Our flatbed customers keep asking for a lashing point they can move around the trailer. I'd like us to make a removable D-ring anchor that fits the stake pockets along the bed and comes out again by hand, with no tools. It's for ratchet straps and chain binders only, never for lifting. Plan on 20,000 a year, and it should cost us no more than 12 dollars each to make.

The pockets are open top and bottom, 95.3 mm long (along the trailer) by 41.3 mm inside, with steel walls of 4.8 to 6.4 mm. Their height runs from 45 to 125 mm depending on the trailer, and one anchor has to suit them all. When the lashing goes tight it shouldn't rise more than 25 mm out of the pocket. Nothing may hang lower than 200 mm below the pocket's rim. When it's not in use, nothing may stand more than 40 mm above the rim, because people slide freight over it. Keep it under 2.5 kg, as drivers carry several at once.

We want a working load of 24 kN, and it mustn't break below 53 kN. Lashings go off to either side of the trailer, and they can also lean up to 45 degrees fore and aft. It must take hooks up to 50 mm wide and 25 mm thick, and the tightest hook we see has a 20 mm throat. It'll live outdoors on trailers all year, road salt included.

## Design

**One stem for every pocket**

The pull is upwards, so the anchor needs a stop under the pocket as well as a plate on top. A fixed hook at the foot of the stem would suit only one pocket height. I choose a stem with a row of holes and a loose cross pin under the pocket's walls.

The heights spread over 80 mm and the lift may be 25 mm, so three holes cover only 75 mm. I need four. At a pitch of 22.5 mm, with the first 66 mm below the plate, they suit pockets up to 127 mm high. On the pin's straight shank the lift never passes 22.5 mm, and in a 45 mm pocket it is 15 mm. The stem is 150 mm long, which leaves 9.75 mm of metal under the last hole.

The stem's flanges carry the 24 kN working load past the holes. A closed tube is the obvious section, but in the same 6 mm wall its fourth side adds 76.5 x 6 x 150 mm of steel, or 0.54 kg, and takes the anchor from 2.35 to 2.89 kg. An open channel, 88.5 x 38 mm, does the same work and still can't turn in the pocket.

The weak place is the 9 mm between two holes, and the worst pull is a lashing that leans fore or aft. The more it leans, the more it tips the stem, but the less it pulls up. With the stem lifted 22.5 mm, the line of the pull crosses the stem's middle 71 mm above the rim, and the wall bears on the pin 51.7 mm from that middle. So one end of the pin first holds all the upward pull at a lean of 36 degrees, where the tangent is 51.7 / 71. At 24 kN that is 24 x cos 36 = 19.4 kN, against 17 kN at 45 degrees. The pin then levers against the far flange, so the near one carries 19.4 x 94.3 / 85 = 21.5 kN. By the clear-distance rule a 6 mm wall alone tears at 1.2 x 9 x 6 x 470 = 30.5 kN a side. That is a lashing of 34 kN at most, short of the 53 kN in the brief.

So each flange has a side plate outside it, 2.5 mm thick and 19 mm wide, welded along both long edges. The 8.5 mm together tears at 43.1 kN a side, or 24 x 43.1 / 21.5 = 48 kN in the lashing, which is still 5 kN short. At 24 kN the shear there is 21,500 / (2 x 9 x 8.5) = 141 MPa, against a shear yield of 205. The side plates start 5 mm below the cap plate, so their top ends can't catch under a pocket when the anchor is drawn out.

I calculate the channel as S355 structural steel but order it as S420MC cold-forming strip, which takes an inside bend radius of 6 mm. At this volume a progressive die notches, forms and parts it. The holes end 3.25 mm from the bend, so they are drilled after forming, where bending can't distort them. The side plates are on by then, and one drill goes through plate and flange together.

**A ring that lies down**

A ring welded upright would stand about 95 mm above the rim, so it has to fold. I hinge its straight bar under a saddle-shaped strap on the cap plate. Two machined lugs with bores would cost more, and a closed ring can't be threaded into them. The strap is cropped from strip and pressed, which needs no machining.

The ring is 42CrMo4, drop forged, then quenched and tempered to 42 HRC. Its bar is 16 mm and its opening 73 x 57 mm. With the hook on one point of the crown and the sides held upright, the bending is about 0.37 x 24,000 x 44.5 / 402 = 980 MPa, against a yield near 1,200. A 14 mm bar would see about 1,430. The hot-forged skin makes no close fit, so the strap's inside radius is 2 mm larger than the bar's.

The strap is S235, 8 mm thick and 60 mm long, with a 10 mm inside radius. Its legs splay by 20 degrees, which opens the weld corner to 110 degrees for the torch. Each foot has a fillet of 6 mm on the plate and 9 mm up the strap, with a throat of about 4.1 mm: 12,000 / (60 x 4.1) = 49 MPa.

The cap plate is blanked from 6 mm S355, 114 x 64 mm. With the channel hard against one end of the pocket, it still laps the rim by 8 mm at the other end. The strap's ends stop about 8 mm short of the flanges' inner faces, so little bare plate has to carry the pull across.

The channel's main weld is a 5 mm fillet inside, clear of the pocket. Outside the web there is room only for 3 mm: 38 + 3 mm and two coats of powder make 41.2 mm in a 41.3 mm pocket.

**Pin and clip under the wall**

The pin bends in the gap between flange and wall. At worst the channel sits against one end of the pocket and the walls are 6.4 mm thick. With bare flanges the lever would be 3 + 6.8 + 3.2 = 13 mm, and a leaning lashing would put 19,400 x 13 / 201 = 1,250 MPa in a 12.7 mm pin. 42CrMo4 at 38 HRC yields near 1,050. The side plates fill most of the gap: the lever is 4.25 + 1.8 + 3.2 = 9.25 mm and the pin sees 893 MPa, while an 11 mm pin would see about 1,370. A 16 mm pin with the same play leaves only 5.7 mm between holes, which tears at 30 kN on a leaning lashing. So it is half-inch bar in 13.5 mm holes.

The shank is straight for 126 mm. Two thick walls and the pocket take 108 mm, and the clip's hole is 13 mm from the tip, so nearly 4 mm of straight shank is left before the bend. That bend, 45 degrees into a 41 mm handle, is the stop on one side. A spring-wire R-clip is the stop on the other. A second hole, 25 mm from the tip, would hold the pin closer for packing. But it could lie upright under a flange, 8.4 mm from the wall's middle, where the pin would see 19,400 x 8.4 / 115 = 1,420 MPa, past its yield. So there is one hole, and no label is needed to say which to use. The price is a pin that can slide about 18 mm while the anchor is carried.

Pin and clip are zinc plated and baked against hydrogen. The welded body is powder coated with the ring in it. No finished part is bought in, only stock such as steel and welding wire.

**Order of assembly**

The side plates are welded to the channel's flanges, and the holes are drilled. The channel would also fit the cap plate end for end, so the weld jig pins it by its lowest holes. It is welded inside, then outside the web. The ring's bar is laid on the plate, the strap passes through the ring and down over the bar, and both feet are welded. After coating, the pin goes through the lowest holes and the clip into the pin's cross hole.

**Check against the brief**

- Pocket fit: not shown with tolerances. At nominal size the anchor enters 95.3 x 41.3 mm with only 0.1 mm to spare in depth, and 0.6 mm along the trailer, where the outer bead runs round the web's bends. The spread of channel, bead and powder must be worked out, and the bead or channel made smaller to suit. In a tighter pocket the plate stands up to 3 mm high on the outer bead. The pin then fits only under pockets up to 124 mm high, and the lift can pass 25 mm above the rim, so the bead must enter the pocket at every tolerance. Along the trailer the coated side plates leave 1.6 mm, and a pocket tighter than that won't take the stem.
- Pocket heights 45 to 125 mm: met with the plate on the rim, up to 127 mm.
- Lift: met with the plate on the rim, 22.5 mm at most on the pin's straight shank. With the handle hanging, the bend can slide in under the wall, which adds up to 2 mm at that end: 24.5 mm, against 25.
- Lowest point: met, about 173 mm of the 200 allowed, with the pin in the last hole and its handle hanging.
- Folded height: met, 36 mm at the strap's crown, or 39 mm if the plate stands on the outer bead; the limit is 40.
- Pull to either side: the ring swings about 97 degrees each way, so met for reach. Strength in a flat sideways pull is to be tested.
- Hooks: met. For a hook of 50 x 25 mm the opening is 73 mm wide with 47 mm clear above the strap, and the bar is 16 mm for the 20 mm throat.
- Mass: met, 2.35 kg, under the 2.5 kg limit.
- Working load 24 kN: met by calculation for a straight pull in the channel, pin and ring. Bending is to be tested in the cap plate, as the strap's welds lie outside the stem's 38 mm depth, and in those welds, which hold each foot on one side only.
- Lashings leaning 45 degrees fore and aft: met by calculation in the channel and pin. At 24 kN and the worst lean, 36 degrees, the shear between the holes is 141 MPa, against 205, and the pin sees 893 MPa, against 1,050. The ring, strap and cap plate are to be tested at both angles.
- Breaking load 53 kN: not met on a lashing that leans about 36 degrees. By calculation the channel tears there at 48 kN, and at 86 kN on a straight one. One end of the pin is fully plastic at 1,050 x 341 / 9.25 = 38.7 kN, which is 24 x 38.7 / 19.4 = 48 kN in a leaning lashing and 77 kN in a straight one. Both the pin and the holes' edges must be made stronger before release, and the ring, strap and cap plate have still to show by test that they hold 53 kN.
- By hand, no tools: the clip should pull off at 16 to 24 N, which is light; to be tested.
- Salt: to be tested. The ring will rub the powder off in its hinge, and salt water can creep in between side plate and flange at the holes and at the plate's unwelded ends, so that gap must be sealed.
- Cost of 12 dollars: not costed; it must be worked out at 20,000 a year before release. Strip parts, press tools, a forging die and the open channel serve it. The two side plates, with 580 mm of weld, work against it.
- Never for lifting: not met yet. The model has no marking that says so, and the cap plate or ring must get one.

The main trade-off is strength against the fourth hole and the half-inch pin. Together they keep the anchor short of the brief's 53 kN on a leaning lashing, which stays open until the pin and the holes' edges are strengthened, and so of a 3:1 breaking load, which would be 72 kN. Samples must be pulled to failure in a pocket, straight, flat sideways and at 36 and 45 degrees fore and aft, before we print any breaking load.

design.py (build123d, millimetres) builds the pieces and their assembly, and ends with product, the parts list, where each made piece names the folder of its shop programs. Its other words: bodies: what moves as one, the first standing still; joins: how the copies of a body hold; joints: a tree, each at 0 in the pose drawn; after: joints that move first; holds_by: the pair that keeps a setting, or hand, or load; flexible: thin and springy; order: each copy with the way it comes from, and how far; show: about six seconds of the product at work; stands: false if it is held, hung or bolted down; mounted: what a wall, door or bench holds; comes_out: pulls right out; slack: loose by nature, but captive; bends: pressed aside as the other moves; in_place: wound, tied or threaded where it sits; carries: the load of its use; yearly: how many are made in a year; spec: the ratings, loads, sizes and flows of such a product.

FILE: design.py
"""Removable D-ring anchor for the stake pocket of a flatbed trailer."""

from math import asin, atan2, cos, degrees, hypot, radians, sin

from build123d import *


# The trailer's 2 x 4 in stake pocket: 95.3 x 41.3 inside, with walls of 3/16 to 1/4 in
POCKET_W = 95.3
POCKET_WALL = 4.8

# Channel: coated, it has the 3-1/2 x 1-1/2 in section of a 2 x 4 stake
CHANNEL_L = 150
CHANNEL_W = 88.5
CHANNEL_H = 38
CHANNEL_GRADE = "S420MC, EN 10149-2"  # cold-forming strip: 480 MPa, bends to 1 x its thickness either way of the grain
WALL = 6  # heavy gauge: with the side plates, the 9 mm between two holes must hold the breaking load, 53 kN (12,000 lb); on a lashing that leans 36 degrees it holds only 48
CHANNEL_BEND_R = 6  # the least for this strip
HOLE_D = 13.5
HOLE_COUNT = 4
HOLE_PITCH = 22.5
HOLE_FIRST = 66  # below the cap plate
HOLE_EDGE = 16  # from the flange's free edge

# Side plates: outside the flanges, they thicken the holes' edges and shorten the pin's lever
SIDE_PLATE_L = 145  # from the channel's foot to 5 mm below the cap plate, so that the top end can't catch under the pocket
SIDE_PLATE_W = 19  # on the flat of the flange, centred on the holes
SIDE_PLATE_T = 2.5  # also the leg of its welds, which stay flush with it

# Cap plate: covers the pocket's mouth and lies on its rim
PLATE_L = 114
PLATE_W = 64
PLATE_T = 6
PLATE_CORNER_R = 3

# Strap: a saddle whose feet stand flat on the plate
STRAP_L = 60
STRAP_T = 8
STRAP_BEND_R = 10
STRAP_SPLAY = 20  # each leg, off square to the plate
HINGE_H = 12  # centre of the bend, above the plate

# D-ring: 5/8 in class
RING_BAR = 16
RING_OPEN_W = 73
RING_OPEN_H = 57
RING_CORNER_R = 14  # on the centre line; the straight bar between the corners is longer than the strap

# Bent pin: 1/2 in hitch pin
PIN_D = 12.7
PIN_SHANK = 126  # straight under both of the pocket's walls, with the cross hole beyond them
PIN_BEND = 45
PIN_BEND_R = 20
PIN_HANDLE = 41
PIN_CHAMFER = 1
CROSS_HOLE_D = 3.2
CROSS_HOLE_MOUTH = 5  # countersunk, to lead the clip in
CROSS_HOLE = 13  # from the tip; only one, as a second would weaken the pin under a flange
PIN_PROUD = 20  # tip beyond the near flange, as packed, with the clip just clear of the side plate
PIN_ROLL = 16  # handle below level

# R-clip: each bend is an angle, a radius and the straight after it
CLIP_WIRE = 2.5
CLIP_EYE_R = 10
CLIP_BEND_R = 4
CLIP_EYE_H = 24  # centre of the eye, above the pin's axis
CLIP_REACH = 20  # straight leg beyond the pin's axis
CLIP_EYE = [(-120, CLIP_EYE_R, 0), (-120, CLIP_EYE_R, 9.4)]
CLIP_WAVE = [(90, CLIP_BEND_R, 4.4), (-75, CLIP_BEND_R, 2.8), (85, CLIP_BEND_R, 13)]  # neck, seat, lead-in

# MIG fillet welds: the beads that the filler wire leaves
CHANNEL_WELD_LEG = 5  # all round the inside, where it carries the pull and is clear of the pocket
WEB_WELD_LEG = 3  # outside the web; small enough to enter the pocket
STRAP_WELD_LEG = 6  # on the plate, short of its edge
STRAP_WELD_RISE = 9  # up the strap
WELD_CROWN = 0.6

HOLES_X = [HOLE_FIRST + k * HOLE_PITCH for k in range(HOLE_COUNT)]
FLANGE_FLAT = CHANNEL_H - WALL - CHANNEL_BEND_R
SIDE_PLATE_X = CHANNEL_L - SIDE_PLATE_L / 2  # its middle, below the cap plate
CLIP_LEG = CLIP_REACH + CLIP_EYE_H

# The strap's leg, in its section: root is the foot's inner edge, heel its outer one
LEG_UP = Vector(-sin(radians(STRAP_SPLAY)), cos(radians(STRAP_SPLAY)))
LEG_OUT = Vector(LEG_UP.Y, -LEG_UP.X)
LEG_TOP = Vector(0, HINGE_H) + LEG_OUT * STRAP_BEND_R
STRAP_LEG = LEG_TOP.Y / LEG_UP.Y
ROOT = LEG_TOP - LEG_UP * STRAP_LEG
HEEL = ROOT + Vector(STRAP_T / LEG_OUT.X, 0)


def make_channel():
    with BuildPart() as channel:
        with BuildSketch(Plane.YZ) as section:
            Rectangle(CHANNEL_W, CHANNEL_H, align=(Align.CENTER, Align.MIN))
            Rectangle(CHANNEL_W - 2 * WALL, CHANNEL_H - WALL, align=(Align.CENTER, Align.MIN), mode=Mode.SUBTRACT)
            fillet(section.vertices().group_by(Axis.Y)[1], CHANNEL_BEND_R)
            fillet(section.vertices().group_by(Axis.Y)[-1], CHANNEL_BEND_R + WALL)
        extrude(amount=CHANNEL_L)
        with BuildSketch(Plane.XZ):
            with Locations([(x, HOLE_EDGE) for x in HOLES_X]):
                Circle(HOLE_D / 2)
        extrude(amount=CHANNEL_W / 2, both=True, mode=Mode.SUBTRACT)
    return channel.part


def make_side_plate():
    with BuildPart() as plate:
        with BuildSketch():
            Rectangle(SIDE_PLATE_L, SIDE_PLATE_W)
            with Locations([(x - SIDE_PLATE_X, 0) for x in HOLES_X]):
                Circle(HOLE_D / 2, mode=Mode.SUBTRACT)
        extrude(amount=SIDE_PLATE_T)
    return plate.part


def make_cap_plate():
    with BuildPart() as plate:
        with BuildSketch():
            RectangleRounded(PLATE_W, PLATE_L, PLATE_CORNER_R)
        extrude(amount=PLATE_T)
    return plate.part


def make_strap():
    with BuildPart() as strap:
        with BuildSketch(Plane.XZ):
            with BuildLine():
                inner = CenterArc((0, HINGE_H), STRAP_BEND_R, 90, STRAP_SPLAY - 90)
                outer = CenterArc((0, HINGE_H), STRAP_BEND_R + STRAP_T, 90, STRAP_SPLAY - 90)
                Polyline(inner @ 1, ROOT, HEEL, outer @ 1)
                mirror(about=Plane.YZ)
            make_face()
        extrude(amount=STRAP_L / 2, both=True)
    return strap.part


def make_ring():
    half = (RING_OPEN_W + RING_BAR) / 2
    side = RING_OPEN_H + RING_BAR - half
    with BuildPart() as ring:
        with BuildLine() as path:
            FilletPolyline((-side, half), (0, half), (0, -half), (-side, -half), radius=RING_CORNER_R)
            CenterArc((-side, 0), half, 90, 180)
        with BuildSketch(Plane.XZ):
            Circle(RING_BAR / 2)
        sweep(path=path.wire())
    return ring.part


def make_pin():
    with BuildPart() as pin:
        with BuildLine() as path:
            shank = Line((0, 0), (0, PIN_SHANK))
            bend = JernArc(shank @ 1, shank % 1, PIN_BEND_R, -PIN_BEND)
            PolarLine(bend @ 1, PIN_HANDLE, direction=bend % 1)
        with BuildSketch(Plane.XZ):
            Circle(PIN_D / 2)
        sweep(path=path.wire())
        chamfer(pin.faces().filter_by(GeomType.PLANE).edges(), PIN_CHAMFER)
        with Locations(Plane.XY.offset(PIN_D / 2), Plane.XY.rotated((0, 180, 0)).offset(PIN_D / 2)):
            with Locations([(0, CROSS_HOLE)]):
                CounterSinkHole(CROSS_HOLE_D / 2, CROSS_HOLE_MOUTH / 2, counter_sink_angle=90)
    return pin.part


def make_clip():
    with BuildPart() as clip:
        with BuildLine() as path:
            run = Line((0, 0), (0, CLIP_LEG))
            for angle, radius, straight in CLIP_EYE + CLIP_WAVE:
                run = JernArc(run @ 1, run % 1, radius, angle)
                if straight:
                    run = PolarLine(run @ 1, straight, direction=run % 1)
        with BuildSketch(Plane.XZ):
            Circle(CLIP_WIRE / 2)
        sweep(path=path.wire())
    return clip.part


def bead_section(heel, up, out):
    with BuildSketch() as section:
        with BuildLine():
            legs = Polyline(heel + up, heel, heel + out)
            SagittaArc(legs @ 0, legs @ 1, WELD_CROWN)
        make_face()
    return section.sketch


def make_channel_weld():
    side, top = CHANNEL_W / 2 - WALL, CHANNEL_H - WALL
    with BuildPart() as bead:
        with BuildLine(Plane.YZ) as seam:
            FilletPolyline((-side, 0), (-side, top), (side, top), (side, 0), radius=CHANNEL_BEND_R)
        with BuildSketch():
            add(bead_section(Vector(0, -side), (0, CHANNEL_WELD_LEG), (CHANNEL_WELD_LEG, 0)))
        sweep(path=seam.wire())
    return bead.part


def make_web_weld():
    side, bend_r = CHANNEL_W / 2, CHANNEL_BEND_R + WALL
    with BuildPart() as bead:
        with BuildLine(Plane.YZ) as seam:
            bend = JernArc((side, FLANGE_FLAT), (0, 1), bend_r, 90)
            Line(bend @ 1, (0, CHANNEL_H))
            mirror(about=Plane.XZ)
        with BuildSketch(Plane.XY.offset(FLANGE_FLAT)):
            add(bead_section(Vector(0, side), (0, WEB_WELD_LEG), (WEB_WELD_LEG, 0)))
        sweep(path=seam.wire())
    return bead.part


def make_side_weld():
    with BuildPart() as bead:
        with BuildSketch(Plane.YZ):
            add(bead_section(Vector(SIDE_PLATE_W / 2, 0), (0, SIDE_PLATE_T), (SIDE_PLATE_T, 0)))
        extrude(amount=SIDE_PLATE_L / 2, both=True)
    return bead.part


def make_strap_weld():
    with BuildPart() as bead:
        with BuildSketch(Plane.XZ):
            add(bead_section(HEEL, LEG_UP * STRAP_WELD_RISE, (STRAP_WELD_LEG, 0)))
        extrude(amount=STRAP_L / 2, both=True)
    return bead.part


# The anchor lies web up; the cap plate's underside is x = 0
PLATE_AT = Location((0, 0, PLATE_W / 2), (0, -90, 0))
STRAP_AT = PLATE_AT * Pos(0, 0, PLATE_T)
CHANNEL_AT = Pos(0, 0, (PLATE_W - CHANNEL_H) / 2)
SIDES_AT = [CHANNEL_AT * Location((SIDE_PLATE_X, side * CHANNEL_W / 2, HOLE_EDGE), (-90 * side, 0, 0)) for side in (1, -1)]
RING_AT = Pos(-PLATE_T - HINGE_H, 0, PLATE_W / 2)
PIN_AT = CHANNEL_AT * Location((HOLES_X[-1], -CHANNEL_W / 2 - PIN_PROUD, HOLE_EDGE), (0, PIN_ROLL, 0))
CLIP_AT = PIN_AT * Location(((CROSS_HOLE_D - CLIP_WIRE) / 2, CROSS_HOLE, -CLIP_REACH), (90, 0, 0))  # its spring draws the leg to the hole's wall

if __name__ == "__main__":
    assembly = Compound(children=[
        PLATE_AT * make_cap_plate(),  # Cap plate-1
        CHANNEL_AT * make_channel(),  # Channel-1
        SIDES_AT[0] * make_side_plate(),  # Side plate-1
        SIDES_AT[1] * make_side_plate(),  # Side plate-2
        *[at * Rot(0, 0, turn) * make_side_weld() for at in SIDES_AT for turn in (0, 180)],  # Side weld
        CHANNEL_AT * make_channel_weld(),  # Channel weld-1
        CHANNEL_AT * make_web_weld(),  # Web weld-1
        RING_AT * make_ring(),  # D-ring-1
        STRAP_AT * make_strap(),  # Strap-1
        *[STRAP_AT * Rot(0, 0, turn) * make_strap_weld() for turn in (0, 180)],  # Strap weld
        PIN_AT * make_pin(),  # Bent pin-1
        CLIP_AT * make_clip(),  # R-clip-1
    ])

SWING = 90 + degrees(atan2(HINGE_H, PLATE_W / 2) - asin(RING_BAR / 2 / hypot(HINGE_H, PLATE_W / 2)))  # the ring lies on the plate's edge
CLIP_WAY = [sin(radians(PIN_ROLL)), 0, cos(radians(PIN_ROLL))]
CLIP_OFF = 44  # out of the pin and clear of the web
PIN_OUT = 125
WORKING_LOAD = 24000  # N, 5,400 lb
POCKET_BEARS = [[HOLES_X[-1] - PIN_D / 2, side * (POCKET_W + POCKET_WALL) / 2, PIN_AT.position.Z] for side in (-1, 1)]
BLACK = "#353537 paint"  # powder coat
FILLER = {"bought": "MIG filler wire ER70S-6, melted in place as a fillet", "material": "structural steel S355", "finish": BLACK}
CHANNEL_BEADS = ["Channel weld-1", "Web weld-1"]
SIDE_PLATES = ["Side plate-1", "Side plate-2"]
SIDE_BEADS = ["Side weld-1", "Side weld-2", "Side weld-3", "Side weld-4"]  # two to each side plate
STRAP_BEADS = ["Strap weld-1", "Strap weld-2"]

product = {
    "name": "Stake pocket D-ring anchor",
    "yearly": 20000,
    "pieces": {
        "Cap plate": {"folder": "cap_plate", "material": "structural steel S355", "finish": BLACK},
        "Channel": {"folder": "channel", "material": "structural steel S355", "finish": BLACK},
        "Side plate": {"folder": "side_plate", "material": "structural steel S355", "finish": BLACK},
        "Strap": {"folder": "strap", "material": "mild steel S235", "finish": BLACK},
        "D-ring": {"folder": "d_ring", "material": "alloy steel 42CrMo4", "finish": BLACK},
        "Bent pin": {"folder": "bent_pin", "material": "alloy steel 42CrMo4", "finish": "zinc steel"},
        "R-clip": {"folder": "r_clip", "material": "spring steel", "finish": "zinc steel", "flexible": True},
        "Channel weld": FILLER,
        "Side weld": FILLER,
        "Web weld": FILLER,
        "Strap weld": FILLER,
    },
    "bodies": {
        "stem": ["Cap plate-1", "Channel-1", *SIDE_PLATES, "Strap-1", *SIDE_BEADS, *CHANNEL_BEADS, *STRAP_BEADS],
        "ring": ["D-ring-1"], "pin": ["Bent pin-1"], "clip": ["R-clip-1"],
    },
    "joins": [  # MIG
        *[[plate, "Channel-1", "weld"] for plate in SIDE_PLATES], *[[bead, "Channel-1", "weld"] for bead in SIDE_BEADS],
        *[[bead, SIDE_PLATES[k // 2], "weld"] for k, bead in enumerate(SIDE_BEADS)],
        ["Channel-1", "Cap plate-1", "weld"], *[[bead, piece, "weld"] for bead in CHANNEL_BEADS for piece in ("Channel-1", "Cap plate-1")],
        ["Strap-1", "Cap plate-1", "weld"], *[[bead, piece, "weld"] for bead in STRAP_BEADS for piece in ("Strap-1", "Cap plate-1")],
    ],
    "joints": [
        # The clip slides in the pin's cross hole; once off, it is carried along while the pin is drawn
        {"name": "unclip", "type": "slide", "on": "pin", "moves": "clip", "at": CLIP_AT.position, "axis": CLIP_WAY,
         "range": [0, CLIP_OFF], "comes_out": True, "holds_by": ["R-clip-1", "Bent pin-1"]},
        {"name": "unpin", "type": "slide", "on": "stem", "moves": "pin", "at": PIN_AT.position, "axis": [0, 1, 0],
         "range": [0, PIN_OUT], "comes_out": True, "after": {"unclip": CLIP_OFF}},
        {"name": "swing", "type": "hinge", "on": "stem", "moves": "ring", "at": RING_AT.position, "axis": [0, 1, 0], "slack": True},
    ],
    "bends": [["R-clip-1", "Bent pin-1"]],
    "order": [
        {"put": ["Channel-1"]},
        {"put": ["Side plate-1"], "from": [0, 1, 0], "travel": 30},
        {"put": ["Side plate-2"], "from": [0, -1, 0], "travel": 30},
        {"put": SIDE_BEADS, "in_place": "poured"},  # laid by the MIG torch; the holes are then drilled through plate and flange together
        {"put": ["Cap plate-1"], "from": [-1, 0, 0], "travel": 30},  # the channel also fits end for end: the weld jig must pin it by its lowest holes
        {"put": CHANNEL_BEADS, "in_place": "poured"},  # laid by the MIG torch
        {"put": ["D-ring-1"], "from": [-1, 0, 0], "travel": 30},
        {"put": ["Strap-1"], "path": [[-30, 0, 0], [0, 0, 60]]},  # through the ring's opening, then down over its bar
        {"put": STRAP_BEADS, "in_place": "poured"},  # laid by the MIG torch, and the body is then powder coated
        {"put": ["Bent pin-1"], "from": [0, 1, 0], "travel": PIN_OUT},
        {"put": ["R-clip-1"], "from": CLIP_WAY, "travel": CLIP_OFF},
    ],
    "show": [
        {"move": {"unclip": CLIP_OFF}, "seconds": 0.6},
        {"move": {"unpin": PIN_OUT}, "seconds": 0.9},
        {"move": {"unpin": 0}, "seconds": 0.9},
        {"move": {"unclip": 0}, "seconds": 0.6},
        {"move": {"swing": SWING}, "seconds": 0.8},
        {"move": {"swing": -SWING}, "seconds": 1.4},
        {"move": {"swing": 0}, "seconds": 0.8},
    ],
    "carries": [{"on": ["D-ring-1"], "newtons": WORKING_LOAD, "way": [-1, 0, 0]}],
    "stands": False,
    "mounted": ["Channel-1"],  # the pocket holds the channel sideways; its walls take the pull on the pin's two ends, as in "loads"
    "spec": {
        "grams": 2350, "use": "vehicle, outdoor",
        "loads": [
            {"on": "D-ring-1", "newtons": WORKING_LOAD, "way": [-1, 0, 0], "at": RING_AT.position - (RING_OPEN_H + RING_BAR / 2, 0, 0)},
            *[{"on": "Bent pin-1", "newtons": WORKING_LOAD / 2, "way": [1, 0, 0], "at": at} for at in POCKET_BEARS],
        ],
    },
}
